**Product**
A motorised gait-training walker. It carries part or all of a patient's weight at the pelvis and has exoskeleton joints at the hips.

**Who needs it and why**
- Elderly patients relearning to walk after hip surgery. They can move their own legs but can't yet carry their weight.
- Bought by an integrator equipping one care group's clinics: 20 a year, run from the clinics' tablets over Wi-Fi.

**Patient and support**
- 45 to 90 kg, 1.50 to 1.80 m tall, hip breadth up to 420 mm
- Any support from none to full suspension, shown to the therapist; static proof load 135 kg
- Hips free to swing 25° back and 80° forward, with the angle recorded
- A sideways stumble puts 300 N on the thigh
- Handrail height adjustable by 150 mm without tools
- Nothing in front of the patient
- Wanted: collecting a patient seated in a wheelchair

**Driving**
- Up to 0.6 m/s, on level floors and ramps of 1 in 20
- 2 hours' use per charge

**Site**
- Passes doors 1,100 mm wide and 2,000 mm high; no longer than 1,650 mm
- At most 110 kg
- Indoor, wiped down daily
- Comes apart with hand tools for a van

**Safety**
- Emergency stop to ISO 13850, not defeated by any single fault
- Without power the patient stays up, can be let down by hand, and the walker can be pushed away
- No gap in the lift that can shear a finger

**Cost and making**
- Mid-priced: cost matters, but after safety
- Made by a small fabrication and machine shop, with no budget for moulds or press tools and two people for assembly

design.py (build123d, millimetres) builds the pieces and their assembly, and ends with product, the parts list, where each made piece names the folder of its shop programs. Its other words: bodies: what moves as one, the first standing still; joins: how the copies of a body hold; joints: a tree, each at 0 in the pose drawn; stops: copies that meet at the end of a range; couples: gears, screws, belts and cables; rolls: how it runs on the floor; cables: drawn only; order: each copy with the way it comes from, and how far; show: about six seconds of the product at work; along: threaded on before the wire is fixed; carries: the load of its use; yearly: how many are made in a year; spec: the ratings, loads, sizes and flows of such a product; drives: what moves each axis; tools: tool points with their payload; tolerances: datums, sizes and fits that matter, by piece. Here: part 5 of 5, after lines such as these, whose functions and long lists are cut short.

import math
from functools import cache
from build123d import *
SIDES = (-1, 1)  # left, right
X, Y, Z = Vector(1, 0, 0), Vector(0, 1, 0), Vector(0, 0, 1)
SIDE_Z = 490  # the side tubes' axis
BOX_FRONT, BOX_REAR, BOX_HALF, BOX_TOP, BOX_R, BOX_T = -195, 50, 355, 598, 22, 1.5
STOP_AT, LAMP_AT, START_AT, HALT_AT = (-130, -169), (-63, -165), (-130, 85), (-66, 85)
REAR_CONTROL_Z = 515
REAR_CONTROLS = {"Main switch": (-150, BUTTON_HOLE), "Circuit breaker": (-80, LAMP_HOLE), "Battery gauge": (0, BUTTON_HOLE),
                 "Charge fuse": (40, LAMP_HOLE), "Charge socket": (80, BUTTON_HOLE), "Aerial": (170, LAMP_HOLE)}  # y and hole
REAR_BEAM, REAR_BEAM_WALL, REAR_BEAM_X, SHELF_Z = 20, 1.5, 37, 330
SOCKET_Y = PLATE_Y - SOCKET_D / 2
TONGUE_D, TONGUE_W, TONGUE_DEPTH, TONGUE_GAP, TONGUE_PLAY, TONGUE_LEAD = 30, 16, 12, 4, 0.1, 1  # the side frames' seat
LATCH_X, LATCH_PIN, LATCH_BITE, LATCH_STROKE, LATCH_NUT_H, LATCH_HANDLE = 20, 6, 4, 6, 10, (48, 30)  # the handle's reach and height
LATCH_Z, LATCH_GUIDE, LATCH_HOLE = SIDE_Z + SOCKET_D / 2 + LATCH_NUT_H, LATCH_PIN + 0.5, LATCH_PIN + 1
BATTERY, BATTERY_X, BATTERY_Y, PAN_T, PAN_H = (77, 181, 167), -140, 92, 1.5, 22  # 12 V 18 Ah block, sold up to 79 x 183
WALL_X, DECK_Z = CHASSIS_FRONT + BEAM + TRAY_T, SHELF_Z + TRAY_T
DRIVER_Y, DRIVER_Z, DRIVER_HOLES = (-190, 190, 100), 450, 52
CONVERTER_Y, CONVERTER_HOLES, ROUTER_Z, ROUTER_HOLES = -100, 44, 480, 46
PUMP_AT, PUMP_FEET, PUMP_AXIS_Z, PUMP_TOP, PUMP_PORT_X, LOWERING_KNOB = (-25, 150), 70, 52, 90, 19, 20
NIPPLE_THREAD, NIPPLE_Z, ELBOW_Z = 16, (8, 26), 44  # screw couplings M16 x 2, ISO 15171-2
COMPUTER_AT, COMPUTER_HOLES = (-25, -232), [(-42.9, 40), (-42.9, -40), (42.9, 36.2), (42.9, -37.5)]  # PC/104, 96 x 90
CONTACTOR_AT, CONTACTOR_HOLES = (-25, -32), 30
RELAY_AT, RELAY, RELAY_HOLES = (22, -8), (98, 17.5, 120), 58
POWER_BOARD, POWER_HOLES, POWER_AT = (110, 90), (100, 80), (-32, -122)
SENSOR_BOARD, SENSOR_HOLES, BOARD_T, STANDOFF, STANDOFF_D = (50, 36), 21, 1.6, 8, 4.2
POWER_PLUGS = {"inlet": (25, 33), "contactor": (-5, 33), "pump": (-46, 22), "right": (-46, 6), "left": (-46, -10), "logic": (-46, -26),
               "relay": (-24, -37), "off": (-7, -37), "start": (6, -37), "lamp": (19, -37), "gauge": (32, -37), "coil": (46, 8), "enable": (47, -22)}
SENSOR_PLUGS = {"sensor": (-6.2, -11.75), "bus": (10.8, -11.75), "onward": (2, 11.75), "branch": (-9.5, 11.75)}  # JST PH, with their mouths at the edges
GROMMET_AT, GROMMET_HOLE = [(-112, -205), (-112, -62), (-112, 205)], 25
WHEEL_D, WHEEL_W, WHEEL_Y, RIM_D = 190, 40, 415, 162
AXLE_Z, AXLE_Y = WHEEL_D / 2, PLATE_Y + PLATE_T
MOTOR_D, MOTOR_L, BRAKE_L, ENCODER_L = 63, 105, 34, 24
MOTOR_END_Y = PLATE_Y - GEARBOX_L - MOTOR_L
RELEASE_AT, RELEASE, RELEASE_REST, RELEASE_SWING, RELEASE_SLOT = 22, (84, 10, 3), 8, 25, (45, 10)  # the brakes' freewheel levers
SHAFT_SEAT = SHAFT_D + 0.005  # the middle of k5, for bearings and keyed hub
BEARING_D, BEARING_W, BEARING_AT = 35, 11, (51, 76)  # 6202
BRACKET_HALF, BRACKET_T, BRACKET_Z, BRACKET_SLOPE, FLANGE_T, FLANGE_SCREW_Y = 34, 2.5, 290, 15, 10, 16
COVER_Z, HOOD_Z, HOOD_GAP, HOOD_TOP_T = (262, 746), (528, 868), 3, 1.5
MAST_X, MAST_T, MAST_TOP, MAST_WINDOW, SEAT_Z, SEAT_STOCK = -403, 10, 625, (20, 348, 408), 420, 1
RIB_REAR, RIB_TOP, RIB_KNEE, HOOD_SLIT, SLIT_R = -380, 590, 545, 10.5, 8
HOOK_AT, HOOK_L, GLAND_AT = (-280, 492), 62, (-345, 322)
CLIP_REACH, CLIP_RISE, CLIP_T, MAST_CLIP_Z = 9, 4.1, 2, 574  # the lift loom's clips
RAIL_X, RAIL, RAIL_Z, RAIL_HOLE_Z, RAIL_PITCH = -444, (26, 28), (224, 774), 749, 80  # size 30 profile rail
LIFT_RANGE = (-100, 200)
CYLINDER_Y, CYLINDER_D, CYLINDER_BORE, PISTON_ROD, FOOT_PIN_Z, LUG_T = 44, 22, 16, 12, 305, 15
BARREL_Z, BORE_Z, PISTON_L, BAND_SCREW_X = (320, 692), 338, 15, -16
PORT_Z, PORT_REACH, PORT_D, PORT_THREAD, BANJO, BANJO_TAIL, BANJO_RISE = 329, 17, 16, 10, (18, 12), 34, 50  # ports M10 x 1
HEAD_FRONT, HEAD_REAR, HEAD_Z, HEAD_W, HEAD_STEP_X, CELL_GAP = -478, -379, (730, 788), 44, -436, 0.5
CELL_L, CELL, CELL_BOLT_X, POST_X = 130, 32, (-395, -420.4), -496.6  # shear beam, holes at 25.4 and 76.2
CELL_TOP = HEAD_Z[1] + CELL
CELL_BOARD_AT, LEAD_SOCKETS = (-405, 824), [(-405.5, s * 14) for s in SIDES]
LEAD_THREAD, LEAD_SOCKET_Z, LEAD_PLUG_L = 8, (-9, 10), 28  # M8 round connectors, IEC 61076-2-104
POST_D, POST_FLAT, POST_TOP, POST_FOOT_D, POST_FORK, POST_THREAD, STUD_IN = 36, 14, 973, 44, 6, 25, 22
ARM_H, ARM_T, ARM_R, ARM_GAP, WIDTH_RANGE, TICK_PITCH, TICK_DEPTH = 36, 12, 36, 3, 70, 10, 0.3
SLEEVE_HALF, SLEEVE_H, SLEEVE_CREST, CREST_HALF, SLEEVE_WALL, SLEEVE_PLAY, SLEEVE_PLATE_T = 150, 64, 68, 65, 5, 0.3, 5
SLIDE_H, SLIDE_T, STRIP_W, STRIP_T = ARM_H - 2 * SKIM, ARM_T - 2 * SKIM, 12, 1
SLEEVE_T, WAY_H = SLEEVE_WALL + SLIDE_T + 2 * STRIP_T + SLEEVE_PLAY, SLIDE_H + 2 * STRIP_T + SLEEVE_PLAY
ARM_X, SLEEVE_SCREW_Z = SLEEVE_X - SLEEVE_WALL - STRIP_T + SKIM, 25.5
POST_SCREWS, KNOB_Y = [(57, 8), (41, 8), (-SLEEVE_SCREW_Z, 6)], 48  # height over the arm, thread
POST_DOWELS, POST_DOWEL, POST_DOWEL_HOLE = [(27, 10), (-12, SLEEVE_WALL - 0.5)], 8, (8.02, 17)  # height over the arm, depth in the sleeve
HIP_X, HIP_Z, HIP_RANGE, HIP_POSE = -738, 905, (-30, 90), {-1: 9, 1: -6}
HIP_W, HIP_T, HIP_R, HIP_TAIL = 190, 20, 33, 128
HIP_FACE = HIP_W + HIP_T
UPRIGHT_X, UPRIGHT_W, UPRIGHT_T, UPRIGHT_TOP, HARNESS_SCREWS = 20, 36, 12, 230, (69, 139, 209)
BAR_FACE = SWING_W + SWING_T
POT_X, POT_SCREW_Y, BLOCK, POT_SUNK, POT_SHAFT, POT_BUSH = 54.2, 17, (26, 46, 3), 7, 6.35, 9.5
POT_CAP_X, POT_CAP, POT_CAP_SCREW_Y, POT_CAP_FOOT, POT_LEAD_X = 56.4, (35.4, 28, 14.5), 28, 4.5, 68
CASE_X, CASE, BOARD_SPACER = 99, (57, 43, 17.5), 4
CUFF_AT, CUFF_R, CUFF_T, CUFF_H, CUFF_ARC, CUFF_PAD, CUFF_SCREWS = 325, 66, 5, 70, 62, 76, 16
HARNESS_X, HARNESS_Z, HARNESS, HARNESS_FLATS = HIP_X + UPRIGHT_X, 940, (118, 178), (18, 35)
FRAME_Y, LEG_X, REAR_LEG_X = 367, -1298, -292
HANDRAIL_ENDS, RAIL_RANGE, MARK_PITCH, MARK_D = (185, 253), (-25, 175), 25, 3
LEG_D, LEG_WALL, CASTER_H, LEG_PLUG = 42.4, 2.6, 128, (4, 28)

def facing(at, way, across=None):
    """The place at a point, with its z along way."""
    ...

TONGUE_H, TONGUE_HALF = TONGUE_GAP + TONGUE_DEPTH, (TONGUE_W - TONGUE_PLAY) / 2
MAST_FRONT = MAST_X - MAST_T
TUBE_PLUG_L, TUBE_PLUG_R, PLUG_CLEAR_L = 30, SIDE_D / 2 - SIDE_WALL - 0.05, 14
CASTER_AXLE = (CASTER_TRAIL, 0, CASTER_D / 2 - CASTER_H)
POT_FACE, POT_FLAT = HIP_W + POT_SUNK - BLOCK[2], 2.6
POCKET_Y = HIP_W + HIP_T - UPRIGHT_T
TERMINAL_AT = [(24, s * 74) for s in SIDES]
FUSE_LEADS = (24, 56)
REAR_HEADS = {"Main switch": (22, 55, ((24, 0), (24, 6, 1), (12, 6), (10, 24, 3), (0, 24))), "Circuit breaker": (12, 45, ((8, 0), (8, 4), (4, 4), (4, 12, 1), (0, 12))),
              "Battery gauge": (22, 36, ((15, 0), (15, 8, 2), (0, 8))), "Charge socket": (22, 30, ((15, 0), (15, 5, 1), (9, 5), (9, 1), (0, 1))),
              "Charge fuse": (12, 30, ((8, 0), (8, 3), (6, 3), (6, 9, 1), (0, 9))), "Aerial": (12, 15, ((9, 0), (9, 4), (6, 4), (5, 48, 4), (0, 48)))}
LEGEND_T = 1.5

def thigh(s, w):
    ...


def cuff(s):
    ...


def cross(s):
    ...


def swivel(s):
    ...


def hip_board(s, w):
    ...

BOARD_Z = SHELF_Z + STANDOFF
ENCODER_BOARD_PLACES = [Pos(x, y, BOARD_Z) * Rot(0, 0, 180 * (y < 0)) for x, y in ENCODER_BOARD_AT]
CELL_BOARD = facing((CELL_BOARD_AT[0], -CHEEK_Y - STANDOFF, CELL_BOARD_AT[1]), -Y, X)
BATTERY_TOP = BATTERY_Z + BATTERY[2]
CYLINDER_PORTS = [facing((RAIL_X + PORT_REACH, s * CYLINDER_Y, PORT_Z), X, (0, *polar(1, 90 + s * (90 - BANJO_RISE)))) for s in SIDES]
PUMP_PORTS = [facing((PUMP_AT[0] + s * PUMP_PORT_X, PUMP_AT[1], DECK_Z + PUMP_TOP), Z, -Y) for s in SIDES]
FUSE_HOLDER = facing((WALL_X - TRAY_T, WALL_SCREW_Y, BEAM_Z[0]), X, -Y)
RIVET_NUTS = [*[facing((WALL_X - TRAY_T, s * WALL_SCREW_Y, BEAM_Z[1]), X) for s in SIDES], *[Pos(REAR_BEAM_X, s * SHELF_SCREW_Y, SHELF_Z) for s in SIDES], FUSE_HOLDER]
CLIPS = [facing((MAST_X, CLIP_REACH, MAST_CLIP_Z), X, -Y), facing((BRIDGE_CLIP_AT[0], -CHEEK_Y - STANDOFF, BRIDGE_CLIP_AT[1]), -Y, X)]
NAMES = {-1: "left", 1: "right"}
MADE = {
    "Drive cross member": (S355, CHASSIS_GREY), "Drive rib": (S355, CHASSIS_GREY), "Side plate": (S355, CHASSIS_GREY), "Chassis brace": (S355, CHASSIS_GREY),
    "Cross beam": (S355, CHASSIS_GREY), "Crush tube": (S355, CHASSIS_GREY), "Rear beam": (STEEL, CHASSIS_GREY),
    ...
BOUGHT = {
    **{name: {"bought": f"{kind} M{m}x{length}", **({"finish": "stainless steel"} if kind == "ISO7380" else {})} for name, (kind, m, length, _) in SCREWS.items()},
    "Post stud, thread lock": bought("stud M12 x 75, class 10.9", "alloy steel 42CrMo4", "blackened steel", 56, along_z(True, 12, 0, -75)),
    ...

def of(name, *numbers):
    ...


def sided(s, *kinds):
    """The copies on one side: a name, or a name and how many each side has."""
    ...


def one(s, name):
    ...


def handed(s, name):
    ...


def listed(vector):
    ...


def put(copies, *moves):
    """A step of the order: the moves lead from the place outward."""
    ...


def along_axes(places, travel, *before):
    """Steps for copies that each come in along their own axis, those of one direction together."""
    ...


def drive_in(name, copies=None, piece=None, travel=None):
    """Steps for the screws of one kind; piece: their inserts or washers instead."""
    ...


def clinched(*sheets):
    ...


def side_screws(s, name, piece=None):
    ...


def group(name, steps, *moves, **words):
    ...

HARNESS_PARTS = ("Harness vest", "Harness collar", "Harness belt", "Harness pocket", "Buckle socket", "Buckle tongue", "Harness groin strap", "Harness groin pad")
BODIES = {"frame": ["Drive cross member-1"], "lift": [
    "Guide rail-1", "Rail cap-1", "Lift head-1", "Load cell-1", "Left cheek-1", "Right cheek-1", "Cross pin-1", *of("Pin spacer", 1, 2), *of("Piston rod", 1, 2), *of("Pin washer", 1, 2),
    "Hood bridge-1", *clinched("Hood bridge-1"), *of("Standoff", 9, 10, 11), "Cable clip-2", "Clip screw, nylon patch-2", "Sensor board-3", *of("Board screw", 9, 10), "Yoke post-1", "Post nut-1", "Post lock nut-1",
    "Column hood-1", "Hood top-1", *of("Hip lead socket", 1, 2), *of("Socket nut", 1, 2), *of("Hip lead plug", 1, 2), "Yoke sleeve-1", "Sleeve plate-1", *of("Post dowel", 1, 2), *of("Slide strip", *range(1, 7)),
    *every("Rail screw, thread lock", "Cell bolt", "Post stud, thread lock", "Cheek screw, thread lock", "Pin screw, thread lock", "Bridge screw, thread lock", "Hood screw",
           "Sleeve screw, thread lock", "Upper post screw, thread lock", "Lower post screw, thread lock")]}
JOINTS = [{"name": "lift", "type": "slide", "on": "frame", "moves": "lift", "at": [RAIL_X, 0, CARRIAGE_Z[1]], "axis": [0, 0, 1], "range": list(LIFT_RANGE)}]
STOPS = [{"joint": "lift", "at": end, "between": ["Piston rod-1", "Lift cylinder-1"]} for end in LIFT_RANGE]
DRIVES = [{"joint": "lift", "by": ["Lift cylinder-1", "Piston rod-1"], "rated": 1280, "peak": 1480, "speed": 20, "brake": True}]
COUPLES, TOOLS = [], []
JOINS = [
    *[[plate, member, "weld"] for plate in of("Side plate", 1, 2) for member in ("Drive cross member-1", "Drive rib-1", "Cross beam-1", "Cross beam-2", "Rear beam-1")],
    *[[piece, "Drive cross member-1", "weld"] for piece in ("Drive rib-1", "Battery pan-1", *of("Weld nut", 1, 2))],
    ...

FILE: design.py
for s, side in NAMES.items():
    plate = handed(s, "hip plate")
    BODIES[f"{side} wheel"] = sided(s, "Gear motor shaft", ("Coupling key", 2), ("Coupling hub", 2), "Coupling spider", "Coupling set screw", "Wheel shaft", ("Wheel bearing inner ring", 2),
                                    "Wheel spacer", "Key", "Drive wheel", "Tyre", "Wheel washer", "Wheel screw, thread lock")
    BODIES[f"{side} brake release"] = sided(s, "Brake release lever")
    BODIES[f"{side} frame latch"] = sided(s, "Frame latch pin")
    BODIES[f"{side} yoke arm"] = [plate, f"Sensor board-{4 + (s > 0)}", *sided(
        s, "Yoke arm", "Width clamp knob", "Arm clamp", "Arm clamp screw, thread lock", "Arm pin", "Hip bearing outer ring", "Stop pin", "Sensor block", "Potentiometer", "Bush nut", "Sensor block screw",
        "Sensor cap", "Sensor cap screw", "Timing belt", "Hip cover", "Hip cover screw", ("Board spacer", 2), "Board case", "Case screw", ("Cable tie", 2), *HARNESS_PARTS, "Harness screw, thread lock")]
    BODIES[f"{side} thigh"] = sided(s, "Pivot hub", "Hip bearing inner ring", "Swing plate", "Hub screw, thread lock", "Hip pulley", "Pulley washer", "Pulley screw, thread lock",
                                    "Thigh bar", "Thigh bar screw, thread lock", "Thigh cuff", ("Cuff insert", 2), ("Strap insert", 4), "Cuff screw", "Thigh strap", "Strap screw")
    BODIES[f"{side} sensor shaft"] = sided(s, "Potentiometer shaft", "Sensor pulley", "Pulley set screw")
    BODIES[f"{side} handrail"] = sided(s, "Handrail", "Grip", "Rail plug", "Rail stop screw")
    BODIES[f"{side} caster fork"], BODIES[f"{side} caster wheel"] = sided(s, "Caster fork"), sided(s, "Caster wheel")  # the brake pedal is drawn as part of the fork
    swing, caster = [end - HIP_POSE[s] for end in HIP_RANGE], swivel(s) * facing(CASTER_AXLE, Y)
    JOINTS += [
        {"name": f"{side} wheel", "type": "hinge", "on": "frame", "moves": f"{side} wheel", "at": [0, s * WHEEL_Y, AXLE_Z], "axis": [0, 1, 0]},
        {"name": f"{side} brake release", "type": "hinge", "on": "frame", "moves": f"{side} brake release", "at": [0, s * (MOTOR_END_Y - RELEASE_AT), AXLE_Z], "axis": [0, -1, 0],
         "range": [0, RELEASE_SWING], "holds_by": sided(s, "Brake release lever", "Motor brake")},
        {"name": f"{side} frame latch", "type": "slide", "on": "frame", "moves": f"{side} frame latch", "at": [LATCH_X, s * SOCKET_Y, LATCH_Z], "axis": [0, 0, 1],
         "range": [0, LATCH_STROKE], "holds_by": "hand"},  # let go, it springs back into the side tube
        {"name": f"{side} hip width", "type": "slide", "on": "lift", "moves": f"{side} yoke arm", "at": [ARM_X - ARM_T / 2, s * SLEEVE_HALF / 2, HIP_Z], "axis": [0, s, 0],
         "range": [0, WIDTH_RANGE], "holds_by": [one(s, "Width clamp knob"), "Yoke sleeve-1"]},
        {"name": f"{side} hip", "type": "hinge", "on": f"{side} yoke arm", "moves": f"{side} thigh", "at": [HIP_X, s * (HIP_W + HIP_T / 2), HIP_Z], "axis": [0, 1, 0],
         "range": swing, "holds_by": "load"},  # the patient's thigh swings it
        {"name": f"{side} hip sensor", "type": "hinge", "on": f"{side} yoke arm", "moves": f"{side} sensor shaft", "at": [HIP_X + POT_X, s * HIP_W, HIP_Z], "axis": [0, 1, 0]},
        {"name": f"{side} rail height", "type": "slide", "on": "frame", "moves": f"{side} handrail", "at": [LEG_X, s * FRAME_Y, SIDE_Z], "axis": [0, 0, 1],
         "range": list(RAIL_RANGE), "holds_by": [one(s, "Rear clamp"), one(s, "Handrail")]},  # the leg collar clamps it too
        {"name": f"{side} caster swivel", "type": "hinge", "on": "frame", "moves": f"{side} caster fork", "at": [LEG_X, s * FRAME_Y, CASTER_H - 14], "axis": [0, 0, 1]},
        {"name": f"{side} caster", "type": "hinge", "on": f"{side} caster fork", "moves": f"{side} caster wheel", "at": listed(caster.position), "axis": listed(caster.z_axis.direction)},
    ]
    STOPS += [*[{"joint": f"{side} hip width", "at": end, "between": [one(s, "Width clamp knob"), "Yoke sleeve-1"]} for end in (0, WIDTH_RANGE)],
              *[{"joint": f"{side} brake release", "at": end, "between": sided(s, "Brake release lever", "Motor brake")} for end in (0, RELEASE_SWING)],
              *[{"joint": f"{side} frame latch", "at": end, "between": sided(s, "Frame latch pin", "Frame latch")} for end in (0, LATCH_STROKE)],
              *[{"joint": f"{side} hip", "at": end, "between": sided(s, "Pivot hub", "Stop pin")} for end in swing],
              {"joint": f"{side} rail height", "at": RAIL_RANGE[0], "between": sided(s, "Handrail", "Leg plug")},
              {"joint": f"{side} rail height", "at": RAIL_RANGE[1], "between": sided(s, "Rail stop screw", "Rear clamp")}]
    COUPLES.append({"follows": f"{side} hip sensor", "drive": f"{side} hip", "between": sided(s, "Sensor pulley", "Hip pulley"), "belt": one(s, "Timing belt")})
    DRIVES.append({"joint": f"{side} wheel", "by": sided(s, "Gear motor", "Gear motor shaft"), "rated": 12, "peak": 25, "speed": 360, "brake": True})  # 0.6 m/s
    TOOLS.append({"on": plate, "at": [HARNESS_X, s * POCKET_Y, HIP_Z + HARNESS_SCREWS[1]], "payload_kg": 45})
    collar = handed(s, "leg collar")
    JOINS += [
        [*sided(s, "Frame socket", "Side plate"), "weld"], [one(s, "Frame socket"), "Cross beam-2", "weld"], [*sided(s, "Socket plug", "Frame socket"), "weld"], [*sided(s, "Tube plug", "Side tube"), "weld"],
        [*sided(s, "Latch nut", "Frame socket"), "weld"], [*sided(s, "Leg plug", "Front leg"), "weld"], [collar, one(s, "Front leg"), "weld"], [one(s, "Tube socket"), collar, "weld"],
        [*sided(s, "Leg gusset", "Front leg"), "weld"], [*sided(s, "Leg gusset", "Tube socket"), "weld"],
        [*sided(s, "Tube socket", "Side tube"), "clamp"], [*sided(s, "Rear clamp", "Side tube"), "clamp"], [*sided(s, "Grip", "Handrail"), "glue"],
        *[[copy, plate, "press"] for copy in sided(s, "Stop pin", "Arm pin", "Hip bearing outer ring")],
        *[[copy, one(s, "Board case"), "tie"] for copy in sided(s, ("Cable tie", 2))],
        *[[copy, one(s, "Wheel shaft"), "press"] for copy in sided(s, ("Wheel bearing inner ring", 2))],
        *[[copy, one(s, "Thigh cuff"), "press"] for copy in sided(s, ("Cuff insert", 2), ("Strap insert", 4))],  # knurled, and melted in
    ]


def drive_steps(s):
    out, keys, hubs, set_screws = s * Y, sided(s, ("Coupling key", 2)), sided(s, ("Coupling hub", 2)), sided(s, "Coupling set screw")
    bearings = list(map(list, zip(sided(s, ("Wheel bearing outer ring", 2)), sided(s, ("Wheel bearing inner ring", 2)))))
    return [
        *group(f"{NAMES[s]} motor", [put(sided(s, "Gear motor", "Motor brake", "Brake release lever", "Motor encoder", "Gear motor shaft")), put(keys[0], Z * 10)], -out * 34, Z * 85, X * 120),
        put(hubs[0], out * 40), put(set_screws[0], Z * 5), put(one(s, "Coupling spider"), out * 20),
        *group(f"{NAMES[s]} axle", [
            put(one(s, "End bracket")),
            *group(f"{NAMES[s]} shaft", [put(one(s, "Wheel shaft")), put(bearings[0], -out * 40), put(bearings[1], out * 55), put(keys[1], Z * 10),
                                         put(hubs[1], -out * 25), put(set_screws[1], Z * 5)], out * 75),
            put(one(s, "Bearing cap"), out * 45), *side_screws(s, "Bearing cap screw, thread lock")], out * 60),
        *side_screws(s, "Gearbox screw, thread lock"), put(one(s, "Wheel spacer"), out * 45), put(one(s, "Key"), Z * 10),
        put(sided(s, "Drive wheel", "Tyre"), out * 45), put(one(s, "Wheel washer"), out * 12), *side_screws(s, "Wheel screw, thread lock")]


def hip_steps(s):
    out, name = s * Y, NAMES[s]
    return group(f"{name} hip", [
        put(handed(s, "hip plate")), put(sided(s, "Hip bearing outer ring", "Hip bearing inner ring"), out * 20), put(sided(s, "Stop pin", "Arm pin"), -out * 22),
        *group(f"{name} thigh bar", [
            put(one(s, "Swing plate")), put(one(s, "Pivot hub"), out * 20), *side_screws(s, "Hub screw, thread lock"),
            put(one(s, "Thigh bar"), out * 10), *side_screws(s, "Thigh bar screw, thread lock"),
            *group(f"{name} cuff", [put(one(s, "Thigh cuff")), *side_screws(s, "Cuff screw", "Cuff insert"), *side_screws(s, "Strap screw", "Strap insert"),
                                    put(one(s, "Thigh strap"), cuff(s).z_axis.direction * -65), *side_screws(s, "Strap screw")], -out * 20),
            *side_screws(s, "Cuff screw")], -out * 40),
        put(one(s, "Hip pulley"), out * 12), put(one(s, "Pulley washer"), out * 5), *side_screws(s, "Pulley screw, thread lock"),
        *group(f"{name} sensor", [put(one(s, "Sensor block")), put(sided(s, "Potentiometer", "Potentiometer shaft"), -out * 30), put(one(s, "Bush nut"), out * 30),
                                  put(one(s, "Sensor pulley"), out * 20), *side_screws(s, "Pulley set screw")], -out * 35),
        {"put": sided(s, "Timing belt"), "in_place": "threaded"}, *side_screws(s, "Sensor block screw"), put(one(s, "Sensor cap"), -out * 20), *side_screws(s, "Sensor cap screw"),
        put(one(s, "Hip cover"), out * 20), *side_screws(s, "Hip cover screw"),
        put(sided(s, ("Board spacer", 2)), out * 10), put(f"Sensor board-{4 + (s > 0)}", out * 10), put(one(s, "Board case"), out * 20), *side_screws(s, "Case screw"),
        {"put": sided(s, ("Cable tie", 2)), "in_place": "tied"},
        put(one(s, "Yoke arm"), -out * 20, X * 60), put(one(s, "Arm clamp"), -out * 10), *side_screws(s, "Arm clamp screw, thread lock"),
        put(sided(s, *HARNESS_PARTS), -out * 10, Z * 420), *side_screws(s, "Harness screw, thread lock")], out * 160) + [put(one(s, "Width clamp knob"), X * 20)]


def frame_steps(s):
    out, name, square = s * Y, NAMES[s], cross(s).y_axis.direction
    return group(f"{name} side frame", [
        put(one(s, "Side tube")), put(one(s, "Tube plug"), X * 35),
        *group(f"{name} front leg", [put(one(s, "Front leg")), put(one(s, "Leg plug"), -Z * 35), put(handed(s, "leg collar"), Z * 20), put(one(s, "Tube socket"), X * 30),
                                     put(one(s, "Leg gusset"), out * 30), put(sided(s, "Caster stem", "Caster fork", "Caster wheel"), -Z * 30)], -X * 100),
        *side_screws(s, "Socket pinch screw"), put(one(s, "Rear clamp"), square * 30), put(one(s, "Clamp cap"), -square * 30), *side_screws(s, "Clamp cap screw"),
        *group(f"{name} handrail", [put(one(s, "Handrail")), {"put": sided(s, "Grip"), "along": one(s, "Handrail")}, put(one(s, "Rail plug"), -Z * 35)], Z * 350),
        *side_screws(s, "Rail stop screw"), put(one(s, "Clamp lever"), out * 45), put(one(s, "Short clamp lever"), square * 45),
        put(one(s, "Lever spacer"), square * 35), put(one(s, "Long clamp lever"), square * 70),
    ], -X * 240, aside={one(s, "Frame latch pin"): [0, 0, LATCH_STROKE]}) + [put("Draw knob-1" if s < 0 else "Draw screw, nylon patch-1", X * 50)]


ORDER = [
    put("Drive cross member-1"), *along_axes(clinched("Drive cross member-1"), 5, Z * 90), put(["Drive rib-1", "Battery pan-1", *of("Chassis brace", 1, 2), *of("Weld nut", 1, 2)], Z * 40),
    put("Side plate-1", -Y * 20), put(["Cross beam-1", "Cross beam-2", "Rear beam-1"], Y * 20), put("Side plate-2", Y * 20), put(of("Crush tube", 1, 2, 3, 4), X * 45),
    *[step for s in SIDES for step in group(f"{NAMES[s]} socket", [put(one(s, "Frame socket")), put(one(s, "Socket plug"), X * 30), put(one(s, "Latch nut"), Z * 10)], X * 260)],
    *along_axes({f"Rivet nut-{n}": place for n, place in enumerate(RIVET_NUTS, 1)}, 12),
    put("Battery mat-1", Z * 50, X * 240), put("Battery liner-1", Z * 50, X * 240),
    *[step for n in (1, 2) for step in group(f"battery rod {n}", [put(f"Battery rod-{n}"), put(f"Rod nut-{n}", -Z * 20)], Z * 15, X * 60, Z * 45, X * 160)],
    *drive_steps(-1), *drive_steps(1),
    *group("electronics", [
        put("Electronics tray-1"), *along_axes(clinched("Electronics tray-1"), 5), put(of("Standoff", *range(1, 9)), -Z * 10), put(of("Tray grommet", 1, 2, 3), Z * 10),
        put(["Power board-1", *of("Sensor board", 1, 2)], Z * 20), *drive_in("Board screw", of("Board screw", *range(1, 9))),
        put([*of("Motor driver", 1, 2, 3), "Logic supply-1", "Router-1"], X * 30), *drive_in("Module screw, nylon patch", of("Module screw, nylon patch", *range(1, 11))),
        *group("pump", [put("Hydraulic pump-1"), put(of("Coupling nipple", 1, 2), Z * 12)], Z * 20),
        put(["Contactor-1", "Safety relay-1", "Computer-1"], Z * 20), *drive_in("Module screw, nylon patch", of("Module screw, nylon patch", *range(11, 15))),
        *drive_in("Computer screw"), *drive_in("Pump screw, thread lock")], Z * 6, X * 220),
    put(of("Tray screw, nylon patch", 1, 2), X * 230), put(of("Tray screw, nylon patch", 3, 4), Z * 20, X * 40),
    put("Battery fuse-1", X * 40, -Z * 30, X * 200), put("Tray screw, nylon patch-5", X * 230),
    *[put(sided(s, "Frame latch", "Frame latch pin"), Z * 25) for s in SIDES],
    *group("box", [
        put("Box shell-1"), put("Box lid-1", Z * 20), *along_axes(clinched("Box shell-1"), 5), put(of("Corner cap", 1, 2, 3, 4), Z * 20), put("Stop legend-1", Z * 5),
        put(["Emergency stop button-1", "Start button-1", "Off button-1", "Pilot lamp-1"], Z * 50), put([*of("Button nut", 1, 2, 3), "Lamp nut-1"], -Z * 50)], Z * 520),
    *drive_in("Skirt screw, nylon patch"),
    *group("column", [
        put("Left bracket side-1"), put(["Bracket top-1", "Bracket bottom-1", "Mast back-1"], Y * 20), put("Right bracket side-1", Y * 20), put("Bracket flange-1", X * 20), put("Mast-1", -X * 20),
        put(of("Cylinder lug", 1, 2), -X * 20), put("Column foot-1", -Z * 20), put("Rail guard-1", -Z * 140), put("Column leg-1", -Z * 20), put("Lead hook-1", -Y * 10),
        *along_axes(clinched("Column foot-1"), 5), put(of("Bracket dowel", 1, 2), X * 12), put("Column leg cap-1", -Z * 20),
        put("Cable gland-1", -Y * 10), put("Gland nut-1", Y * 22, Z * 60, X * 170),
        *group("rail", [put(["Guide rail-1", *of("Rail carriage", 1, 2)]), put("Rail cap-1", -Z * 10)], Z * 410), *drive_in("Carriage screw, thread lock", of("Carriage screw, thread lock", 1, 2, 3, 4), travel=240),
        *drive_in("Carriage screw, thread lock", of("Carriage screw, thread lock", 5, 6, 7, 8)),
        put("Lift head-1", Z * 50), *drive_in("Rail screw, thread lock", travel=90), put("Load cell-1", Z * 20), *drive_in("Cell bolt"),
        *group("post", [put("Yoke post-1"), put("Post stud, thread lock-1", -Z * 30)], Z * 60), put("Post nut-1", -Z * 25), put("Post lock nut-1", -Z * 25),
        put("Left cheek-1", -Y * 20), put("Cross pin-1", Y * 35), put("Right cheek-1", Y * 35), *drive_in("Cheek screw, thread lock"),
        *group("hood bridge", [put("Hood bridge-1"), *along_axes(clinched("Hood bridge-1"), 5), put(of("Standoff", 9, 10, 11), Y * 10),
                               put(of("Hip lead socket", 1, 2), Z * 12), put(of("Socket nut", 1, 2), -Z * 10)], Z * 100),
        *drive_in("Bridge screw, thread lock"), put("Sensor board-3", -Y * 10), *drive_in("Board screw", of("Board screw", 9, 10)),
        *along_axes(dict(zip(of("Cable clip", 1, 2), CLIPS)), 15), *drive_in("Clip screw, nylon patch"),
        put("Pin spacer-1", -Y * 30), put("Pin spacer-2", Y * 30),
        *[step for s in SIDES for step in group(f"{NAMES[s]} cylinder", [put(sided(s, "Lift cylinder", "Piston rod") + of("End switch", 1, 2) * (s > 0)),
                                                                         put(one(s, "Hose banjo"), X * 10), put(one(s, "Rupture valve"), X * 25)], s * Y * 40)], *drive_in("Band screw"),
        *[step for s in SIDES for step in (put(one(s, "Cylinder shoulder screw"), s * Y * 35), put(one(s, "Pin washer"), s * Y * 5))], *drive_in("Pin screw, thread lock"),
        put("Column cover-1", Z * 700), *drive_in("Cover screw"), put("Lower edge trim-1", -Z * 60), put("Upper edge trim-1", Z * 220),
        *group("hood", [put("Column hood-1"), put("Hood top-1", Z * 10)], Z * 450), *drive_in("Hood screw")], -X * 40),
    *drive_in("Bracket screw, thread lock", travel=260),
    # The column brings its filled hoses and its leads, which hang out of the flange's window. They are drawn through the tray's window, and coupled and plugged from the open rear
    put(of("Hose coupling", 1, 2), Z * 16, -Y * 60),
    put("Hand control-1", Z * 10, -X * 30, -Y * 70),
    *group("yoke", [put("Yoke sleeve-1"), put(of("Post dowel", 1, 2), X * 12), put(of("Slide strip", 1, 2), -X * 20), put(of("Slide strip", 3, 4), -X * 20),
                    *group("lined plate", [put("Sleeve plate-1"), put(of("Slide strip", 5, 6), X * 5)], -X * 10), *drive_in("Sleeve screw, thread lock")], -X * 25),
    *drive_in("Upper post screw, thread lock"), *drive_in("Lower post screw, thread lock"),
    *hip_steps(-1), *hip_steps(1), put(of("Hip lead plug", 1, 2), Z * 15),
    *group("rear panel", [put("Rear panel-1"), put([f"{name}-1" for name in REAR_CONTROLS], X * 60), put([*of("Button nut", 4, 5, 6), *of("Lamp nut", 2, 3, 4)], -X * 60)], X * 60),
    *[put(copy, Z * 40, X * 58, Z * 42, X * 200) for copy in of("Battery", 1, 2)], put("Battery bar-1", Z * 25, X * 230), put(of("Wing nut", 1, 2), Z * 22, X * 230),
    put("Service panel-1", X * 40), *drive_in("Panel screw, nylon patch"), *frame_steps(-1), *frame_steps(1),
]


def cable(d, finish, *way):
    body, stations, through = "frame", [], []
    for entry in way:
        if isinstance(entry, str):
            body = entry
        else:
            stations.append((body, *map(Vector, entry)) if isinstance(entry, tuple) and len(entry) == 2 else (body, Vector(entry), None))
    for k, (body, here, heading) in enumerate(stations):
        legs = [leg for leg in (here - stations[max(k - 1, 0)][1], stations[min(k + 1, len(stations) - 1)][1] - here) if leg.length]
        if heading is not None or len(legs) == 1:
            points = [(here, legs[0] if heading is None else heading)]
        else:
            room = [leg.length * (0.92 if last else 0.49) for leg, last in zip(legs, (k == 1, k == len(stations) - 2))]
            run = min(4.5 * d * math.tan(math.radians(legs[0].get_angle(legs[1])) / 2), *room)
            points = [(here + leg.normalized() * s * max(run, 1), leg) for s, leg in zip(SIDES, legs)]
        through += [[body, [round(v, 1) for v in at], listed(ahead.normalized())] for at, ahead in points]
    return {"d": d, "finish": finish, "through": through}


def tail(at, way, length):
    """A lead's end and its first corner."""
    return [Vector(at), Vector(at) + way * length]


def power_plug(name, rise, pin=0):
    x, y = POWER_PLUGS[name]
    return tail((POWER_AT[0] + x + pin, POWER_AT[1] + y, BOARD_Z + BOARD_T), Z, rise)


def sensor_plug(board, name, reach):
    x, y = SENSOR_PLUGS[name]
    return tail((board * Pos(x, y, BOARD_T + 2.5)).position, board.y_axis.direction * math.copysign(1, y), reach)


def wall_terminal(y, pole, drop, half=46):
    return tail((WALL_X + 8, y + pole, DRIVER_Z - half - 9), -Z, drop)


def rear_terminal(name, reach, pole=0):
    return tail((BOX_REAR + BOX_T - REAR_HEADS[name][1], REAR_CONTROLS[name][0], REAR_CONTROL_Z + pole), -X, reach)


def battery_terminal(k, rise):
    return tail((BATTERY_X + TERMINAL_AT[0][0], SIDES[k // 2] * BATTERY_Y + TERMINAL_AT[k % 2][1], BATTERY_TOP - 2), Z, rise)


def computer_port(y, rise):
    return tail((COMPUTER_AT[0] - 30, COMPUTER_AT[1] + y, DECK_Z + 54), Z, rise)


def relay_terminal(y, rise):
    return tail((RELAY_AT[0], RELAY_AT[1] + y, DECK_Z + RELAY[2]), Z, rise)


def up_through(grommet_at, dx, dy, top=DECK_Z + 22):
    return [(grommet_at[0] + dx, grommet_at[1] + dy, z) for z in (SHELF_Z - 30, top)]


def back(points):
    return points[::-1]


def hose(cylinder, pump):
    """From a coupling on the pump, through the windows of tray, flange and mast, to the banjo on a cylinder."""
    (start, ahead), (end, away) = [((p * Pos(BANJO_TAIL, 0, z)).position, p.x_axis.direction) for p, z in ((pump, ELBOW_Z), (cylinder, BANJO[1] / 2))]
    window = end + (away + X) * HOSE_R
    return cable(6, BLACK, (start, ahead), (start.X, window.Y, start.Z), (WALL_X + 40, window.Y, window.Z), (window, -X), (end, -away))


def coil_turn(k):
    """One turn of the hand control's lead on its hook."""
    r, y, top = (62, 70, 66, 74)[k], -62 - 7 * k, HOOK_AT[1] + 9
    return [((HOOK_AT[0] - r * math.sin(a), y, top - r * (1 + math.cos(a))), (-math.cos(a), 0, math.sin(a))) for a in (math.pi * n / 4 for n in range(2, 10))]


RED, BLACK, GREY = "#b3201c rubber", "black rubber", "#8a8c90 rubber"
LEFT_Y, RIGHT_Y, PUMP_Y = DRIVER_Y
ENCODER_BOARDS = dict(zip(SIDES, ENCODER_BOARD_PLACES))
MOTOR_GROMMETS = {-1: GROMMET_AT[0], 1: GROMMET_AT[2]}
CONTACTOR_POLE = (CONTACTOR_AT[0] - 27.5, CONTACTOR_AT[1], DECK_Z + 14)
LEAD_Y, LOOP_Y, HOSE_R = 228, -46, 25  # the motors' leads rise beside the batteries' way out, and the lift's loop hangs clear of the hood

# Supply
#   24 V battery rail, 30 A: two 12 V 18 Ah batteries in series through the 40 A battery fuse, with boots on their terminals > circuit breaker > main switch > power board J1; 4 mm2 wire
#   24 V drive rail, 25 A: J2 > contactor > F1 10 A left driver, F2 10 A right driver, F3 15 A pump driver; 2 x 2.5 mm2 each.
#     A diode leads what the motors feed back past the open contactor into the batteries
#   24 V logic rail, 3 A: F4 > logic supply, safety relay, pilot lamp and battery gauge
#   5 V rail, 8 A: logic supply > computer and router; the computer feeds the five sensor boards over the CAN cables
#   24 V charge, 8 A: charge socket > 10 A charge fuse > breaker, and battery minus; 1.5 mm2; its third pole goes to the computer and inhibits travel
# Drives and inputs
#   wheel motors (5.5 A, 11 A peak) and their spring brakes: motor and brake outputs of the left and right drivers; 2 x 2.5 + 4 x 0.5 mm2;
#     the switch of each brake's release lever goes to its driver's limit input, so that a free wheel isn't driven
#   pump motor (8 A, 14 A peak): pump driver; 2 x 2.5 mm2; the cylinder's two end switches go to this driver's limit inputs
#   encoders: the sensor boards on the shelf; load cell: the board on the hood bridge; potentiometers: the boards at the hips
#   CAN, 250 kbit/s: right encoder board - right, pump and left drivers - left encoder board - computer - load cell board - both hip boards;
#     the boards at its two ends switch in their 120 ohm terminator. Each lead has a keyed plug to itself, and a socket that leads no further stays free.
#     A hip brings its lead from the bench, and it is screwed into its M8 socket on top of the hood
#   hand control: two inputs of the computer; router: Ethernet to the computer, coaxial lead to the aerial
# Stop circuit: each of the emergency stop's two contacts has a lead of its own to one input of the safety relay, which trips if they differ or their leads touch.
#   Output 13-14 feeds the precharge, the pilot lamp and, through K1 once the drive rail is charged, the contactor's coil; output 23-24 feeds the three drivers' enable inputs.
#   Either output alone closes the brakes and stops the pump, whose check valve holds the lift. Off breaks the supply of the relay and of both outputs.
#   Nothing comes back until Start is pressed and let go; Start is in series with the contactor's mirror contact, so that a welded contactor prevents it.
CABLES = [
    *[cable(4.5, RED, *battery_terminal(k, rise), *back(tail((FUSE_HOLDER * Pos(lead, 12, 10)).position, -Z, drop))) for k, lead, rise, drop in zip((2, 1), FUSE_LEADS, (30, 48), (44, 26))],
    cable(4.5, RED, *battery_terminal(0, 40), *up_through(GROMMET_AT[0], 5, 3, 440), *back(rear_terminal("Circuit breaker", 45, -2.3))),
    cable(4.5, RED, *rear_terminal("Circuit breaker", 66, 2.3), *back(rear_terminal("Main switch", 56, 4))),
    cable(4.5, RED, *rear_terminal("Main switch", 40, -4), *back(power_plug("inlet", 70, -3.6))),
    cable(4.5, BLACK, *battery_terminal(3, 45), *up_through(GROMMET_AT[1], 4, 0, 425), *back(power_plug("inlet", 95, 3.6))),
    *[cable(4.5, RED, *power_plug("contactor", 66 + 6 * s, 3.6 * s), *back(tail(Vector(CONTACTOR_POLE) + Y * 13 * s, Z, 58 + 6 * s))) for s in SIDES],
    cable(4, GREY, *power_plug("coil", 85), *back(tail((CONTACTOR_AT[0] + 12, CONTACTOR_AT[1], DECK_Z + 58), Z, 34))),
    cable(2.5, RED, *power_plug("enable", 60), (-100, -140, 400), *back(wall_terminal(LEFT_Y, -14, 14))),
    cable(2.5, RED, *wall_terminal(LEFT_Y, -10, 55), (-125, -120, 340), (-125, 40, 340), *back(wall_terminal(PUMP_Y, 20, 55))),
    cable(2.5, RED, *wall_terminal(PUMP_Y, 23.5, 28), *back(wall_terminal(RIGHT_Y, -23, 28))),
    cable(4, RED, *rear_terminal("Charge socket", 30, 4), *back(rear_terminal("Charge fuse", 30, 2.3))),
    cable(4, RED, *rear_terminal("Charge fuse", 80, -2.3), *back(rear_terminal("Circuit breaker", 55))),
    cable(4, BLACK, *rear_terminal("Charge socket", 70, -4), (-95, -45, 440), *back(up_through(GROMMET_AT[1], -4, 2, 400)), (-110, 150, 252), *back(battery_terminal(3, 24))),
    cable(3, GREY, *rear_terminal("Charge socket", 90), (-70, -200, 480), *back(computer_port(24, 50))),
    cable(6, BLACK, *power_plug("left", 28), *back(wall_terminal(LEFT_Y, 27, 30))),
    cable(6, BLACK, *power_plug("right", 32), (-94, -50, 366), (-94, 185, 358), *back(wall_terminal(RIGHT_Y, 13, 36))),
    cable(6, BLACK, *power_plug("pump", 30), (-86, -30, 364), (-86, 60, 354), *back(wall_terminal(PUMP_Y, -27, 36))),
    cable(6, BLACK, *wall_terminal(PUMP_Y, 14, 34), (-102, 100, 364), (-100, 60, 450), *back(tail((PUMP_AT[0], PUMP_AT[1] - 120, DECK_Z + PUMP_AXIS_Z + 43), Z, 23))),
    cable(4, BLACK, *power_plug("logic", 42), *back(wall_terminal(CONVERTER_Y, -18, 22, 38))),
    cable(4, BLACK, *wall_terminal(CONVERTER_Y, 12, 24, 38), (-100, -110, 382), (-92, -190, 422), *back(computer_port(16, 36))),
    cable(3, BLACK, *wall_terminal(CONVERTER_Y, 18, 20, 38), (-141, -50, 383), (-141, -50, 432), *back(tail((WALL_X + 13, -20, ROUTER_Z - 30), -Z, 18))),
    cable(5, GREY, *tail((WALL_X + 26, -15, ROUTER_Z), X, 26), (-92, -205, 470), *back(computer_port(-8, 70))),
    cable(3, BLACK, *tail((WALL_X + 26, 25, ROUTER_Z), X, 30), *back(rear_terminal("Aerial", 60))),
    *[cable(2, colour, *tail((at[0] + 2.5 * s, at[1], BOX_TOP - depth), -Z, 16), *back(power_plug(plug, 120, 1.25 * s))) for s, colour in zip(SIDES, (RED, BLACK))
      for at, depth, plug in ((HALT_AT, 40, "off"), (START_AT, 40, "start"), (LAMP_AT, 30, "lamp"))],
    *[cable(3.5, RED, *tail((STOP_AT[0], STOP_AT[1] + 4 * s, BOX_TOP + LEGEND_T - 45), -Z, 18), (-30, -24 + 6 * s, 536), *back(relay_terminal(-18 + 6 * s, 30))) for s in SIDES],
    cable(5, GREY, *power_plug("relay", 104), (-20, -100, 478), *back(relay_terminal(-40, 24))),
    cable(3.5, GREY, *rear_terminal("Battery gauge", 24), *back(power_plug("gauge", 110))),
    cable(4, GREY, *computer_port(-16, 26), (-96, -208, 410), *back(sensor_plug(ENCODER_BOARDS[-1], "bus", 26))),
    cable(4, GREY, *sensor_plug(ENCODER_BOARDS[-1], "onward", 20), (-110, -284, 376), *back(wall_terminal(LEFT_Y, -29, 19))),
    cable(4, GREY, *wall_terminal(LEFT_Y, -22, 44), (-132, -120, 346), (-132, 40, 346), *back(wall_terminal(PUMP_Y, -20, 46))),
    cable(4, GREY, *wall_terminal(PUMP_Y, 29, 20), *back(wall_terminal(RIGHT_Y, -29, 20))),
    cable(4, GREY, *wall_terminal(RIGHT_Y, 29, 19), (-110, 284, 376), *back(sensor_plug(ENCODER_BOARDS[1], "onward", 20))),
    *[cable(2.5, BLACK, *tail((RAIL_X - 14, CYLINDER_Y, z), way * Z, rise), (RAIL_X - 14, 59.5, level), (MAST_FRONT - 9, 59.5, level - 6), (MAST_FRONT - 9, 13, level - 6),
            (RIB_REAR + 15, 13, level - 6), (-220, 22, level + 10), (-128, 22, level + 10), (-126, 48, 372), *back(wall_terminal(PUMP_Y, pole, 22)))
      for z, way, rise, level, pole in ((BORE_Z + 32, 1, 12, 392, -14), (BORE_Z + LIFT_RANGE[1] - LIFT_RANGE[0] - 12, -1, 214, 397, -10))],
    cable(5, GREY, *computer_port(8, 44), (-98, -120, 431), (-110, -24, 408), (-250, -22, 408), (-340, 0, 390), (MAST_X + CLIP_RISE, 0, 390), (MAST_X + CLIP_RISE, 0, 612), (-384, LOOP_Y, 612),
          ((-384, LOOP_Y, 580), -Z), ((-384, LOOP_Y, 485), -Z), ((-389, LOOP_Y, 473), (-1, 0, -1)), ((-401, LOOP_Y, 468), -X), "lift", ((-413, LOOP_Y, 473), (-1, 0, 1)), ((-418, LOOP_Y, 485), Z),
          (-418, LOOP_Y, 710), *back(sensor_plug(CELL_BOARD, "bus", 60))),
    cable(4, BLACK, "lift", ((HEAD_REAR - 8, -CELL / 2 - 6, HEAD_Z[1] + 10), -Y), ((-384, -44, 778), (0, -0.4, -1)), ((-398, -51, 763), -X), ((-412, -45, 778), (0, 0.3, 1)),
          (sensor_plug(CELL_BOARD, "sensor", 0)[0], Z)),
    cable(5, BLACK, ((HOOK_AT[0], -BRACKET_HALF - 10, HOOK_AT[1] - 125), -Z), ((HOOK_AT[0] - 24, -52, 345), -X), *[p for k in range(4) for p in coil_turn(k)][:-1],
          ((GLAND_AT[0] + 22, -90, 334), (-1, 0, -0.6)), ((GLAND_AT[0], -64, GLAND_AT[1]), Y), (GLAND_AT[0], -2, GLAND_AT[1]), (-260, -2, GLAND_AT[1]), (-215, -22, 364), (-120, -22, 364),
          (-100, -70, 440), (-80, -215, 446), *back(computer_port(0, 56))),
]
for s, side in NAMES.items():
    y, board, groove = DRIVER_Y[s > 0], hip_board(s, HIP_FACE + BOARD_SPACER), (HIP_X + POT_LEAD_X, s * (HIP_W - 1.5))
    beside, socket = (MOTOR_GROMMETS[s][0] + 4, MOTOR_GROMMETS[s][1] - s * 2), LEAD_SOCKETS[s > 0]
    CABLES += [
        cable(7, BLACK, *tail((0, s * (MOTOR_END_Y + 26), AXLE_Z + MOTOR_D / 2 + 4.5), s * Y, LEAD_Y - MOTOR_END_Y - 26), (0, s * LEAD_Y, 296),
              *up_through(MOTOR_GROMMETS[s], -4, s * 2, 350), *back(wall_terminal(y, -s * 16, 24))),
        cable(3, BLACK, *tail((0, s * (MOTOR_END_Y + 4), AXLE_Z + MOTOR_D / 2 + 4), -s * Y, 12), (0, s * (MOTOR_END_Y - 14), AXLE_Z + 28)),
        cable(4, GREY, *tail((-16, s * (MOTOR_END_Y - BRAKE_L - 12), AXLE_Z + 18), -X, 20), (-36, s * (LEAD_Y - 2), AXLE_Z + 18), (-36, s * (LEAD_Y - 2), 282),
              (*beside, 288), ((*beside, SHELF_Z - 7), Z), (sensor_plug(ENCODER_BOARDS[s], "sensor", 0)[0], s * Y)),
        hose(CYLINDER_PORTS[s > 0], PUMP_PORTS[s > 0]),  # no lead, but a hydraulic hose
        cable(2.5, GREY, "lift", *sensor_plug(CELL_BOARD, ("onward", "branch")[s > 0], 14), *back(tail((*socket, HOOD_Z[1] + LEAD_SOCKET_Z[0]), -Z, 10))),
        cable(4, GREY, "lift", ((*socket, HOOD_Z[1] + LEAD_SOCKET_Z[1] + LEAD_PLUG_L), Z), ((-416, s * 40, 932), (-0.6, s, 0)), ((-448, s * 85, 910), (-0.5, s, -0.6)),
              ((-478, s * 118, 850), (-0.3, s * 0.2, -1)), f"{side} yoke arm", ((-540, s * 170, 765), (-1, s * 0.8, 0)), *back(sensor_plug(board, "bus", 70))),
        cable(3, BLACK, f"{side} yoke arm", ((groove[0], s * (POT_FACE - 11), HIP_Z), (0, s * 1.6, -1)), ((*groove, HIP_Z - 10), -Z), (*groove, HIP_Z - 50), *back(sensor_plug(board, "sensor", 36))),
        cable(6, GREY, f"{side} yoke arm", ((HARNESS_X - HARNESS[0] + 6, s * 14, HARNESS_Z), -Z), ((-868, s * 135, 585), (0.05, s * 0.3, -1)), ((-790, s * 205, 508), (1, s * 0.5, 0)),
              ((-700, s * 222, 555), (0.7, 0, 0.7)), ((-600, s * 222, 720), (0.4, 0, 1)), ((-565, s * 215, 890), Z), ((-600, s * 195, 965), (-1, -s * 0.5, 0.3)),
              ((HARNESS_X + 70, s * 148, HARNESS_Z + 30), (-0.6, -s * 0.8, 0))),
    ]

TOLERANCES = {
    "Wheel shaft": {"features": [{"at": [0, SHAFT_SEAT / 2, z + BEARING_W / 2], "size": "js5"} for z in BEARING_AT]},  # together 15 k5
    # The side frames' tongue keeps 0.02 to 0.18 of play
    "Socket plug": {"features": [{"at": [TONGUE_W / 2, s * TONGUE_HALF, -TONGUE_H / 2], "place": 0.02} for s in SIDES]},
    "Tube plug": {"features": [{"at": [0, s * TONGUE_W / 2, TUBE_PLUG_L - TONGUE_DEPTH / 2], "place": 0.02} for s in SIDES]},
    # The hip width slide runs free with its glue lines and zinc, and each pair of dowel holes is reamed in one set-up
    "Yoke arm": {"features": [{"at": at, "place": 0.03} for s in SIDES for at in ([(s * SLIDE_T - ARM_T) / 2, KNOB_Y / 2, 0], [-ARM_T / 2, KNOB_Y / 2, s * SLIDE_H / 2])]},
    "Yoke sleeve": {"features": [*[{"at": at, "place": 0.03} for at in ([POST_D / 2, 0, SLEEVE_WALL], *[[KNOB_Y, s * WAY_H / 2, SLEEVE_T / 2] for s in SIDES])],
                                 *[{"at": [0, z, SLEEVE_WALL / 2], "size": "H7", "position": 0.02} for z, _ in POST_DOWELS]]},
    "Yoke post": {"features": [{"at": [POST_DOWEL - POST_FLAT, 0, HIP_Z - CELL_TOP + z], "size": "H7", "position": 0.02} for z, _ in POST_DOWELS]},
}

product = {
    "name": "SWalker gait rehabilitation walker with pelvic weight support and hip exoskeleton",
    "yearly": 20,
    "pieces": {**{name: {"folder": name.lower().replace(" ", "_"), "material": material, "finish": finish} for name, (material, finish) in MADE.items()}, **BOUGHT},
    "bodies": BODIES, "joins": JOINS, "joints": JOINTS, "stops": STOPS, "couples": COUPLES, "drives": DRIVES, "tools": TOOLS, "cables": CABLES, "order": ORDER,
    "rolls": {"along": [-1, 0, 0], "wheels": [[f"{NAMES[s]} {joint}", one(s, piece)] for joint, piece in (("wheel", "Tyre"), ("caster", "Caster wheel")) for s in SIDES]},
    "carries": [{"on": ["Left hip plate-1", "Right hip plate-1"], "newtons": 883}],  # a patient of 90 kg, fully suspended
    "show": [
        {"move": {"lift": -80, "left hip width": 40, "right hip width": 40, "left rail height": 60, "right rail height": 60}, "seconds": 1},
        {"move": {"left hip width": 0, "right hip width": 0}, "seconds": 0.5},
        {"move": {"lift": 80}, "seconds": 1.3},
        *[{"move": {"roll": 250 * (k + 1), "left hip": (-22, 18)[k % 2], "right hip": (32, -8)[k % 2]}, "seconds": 0.8, "steady": True} for k in range(4)],
    ],
    "tolerances": TOLERANCES,
    "spec": {"grams": 80000, "volts": 24, "watts": 120, "run_hours": 2,
             "loads": [{"on": "Thigh bar-1", "newtons": 300, "way": [0, -1, 0], "at": listed((thigh(-1, BAR_FACE) * Pos(CUFF_AT, 0)).position)}]},  # a stumble to the side
}
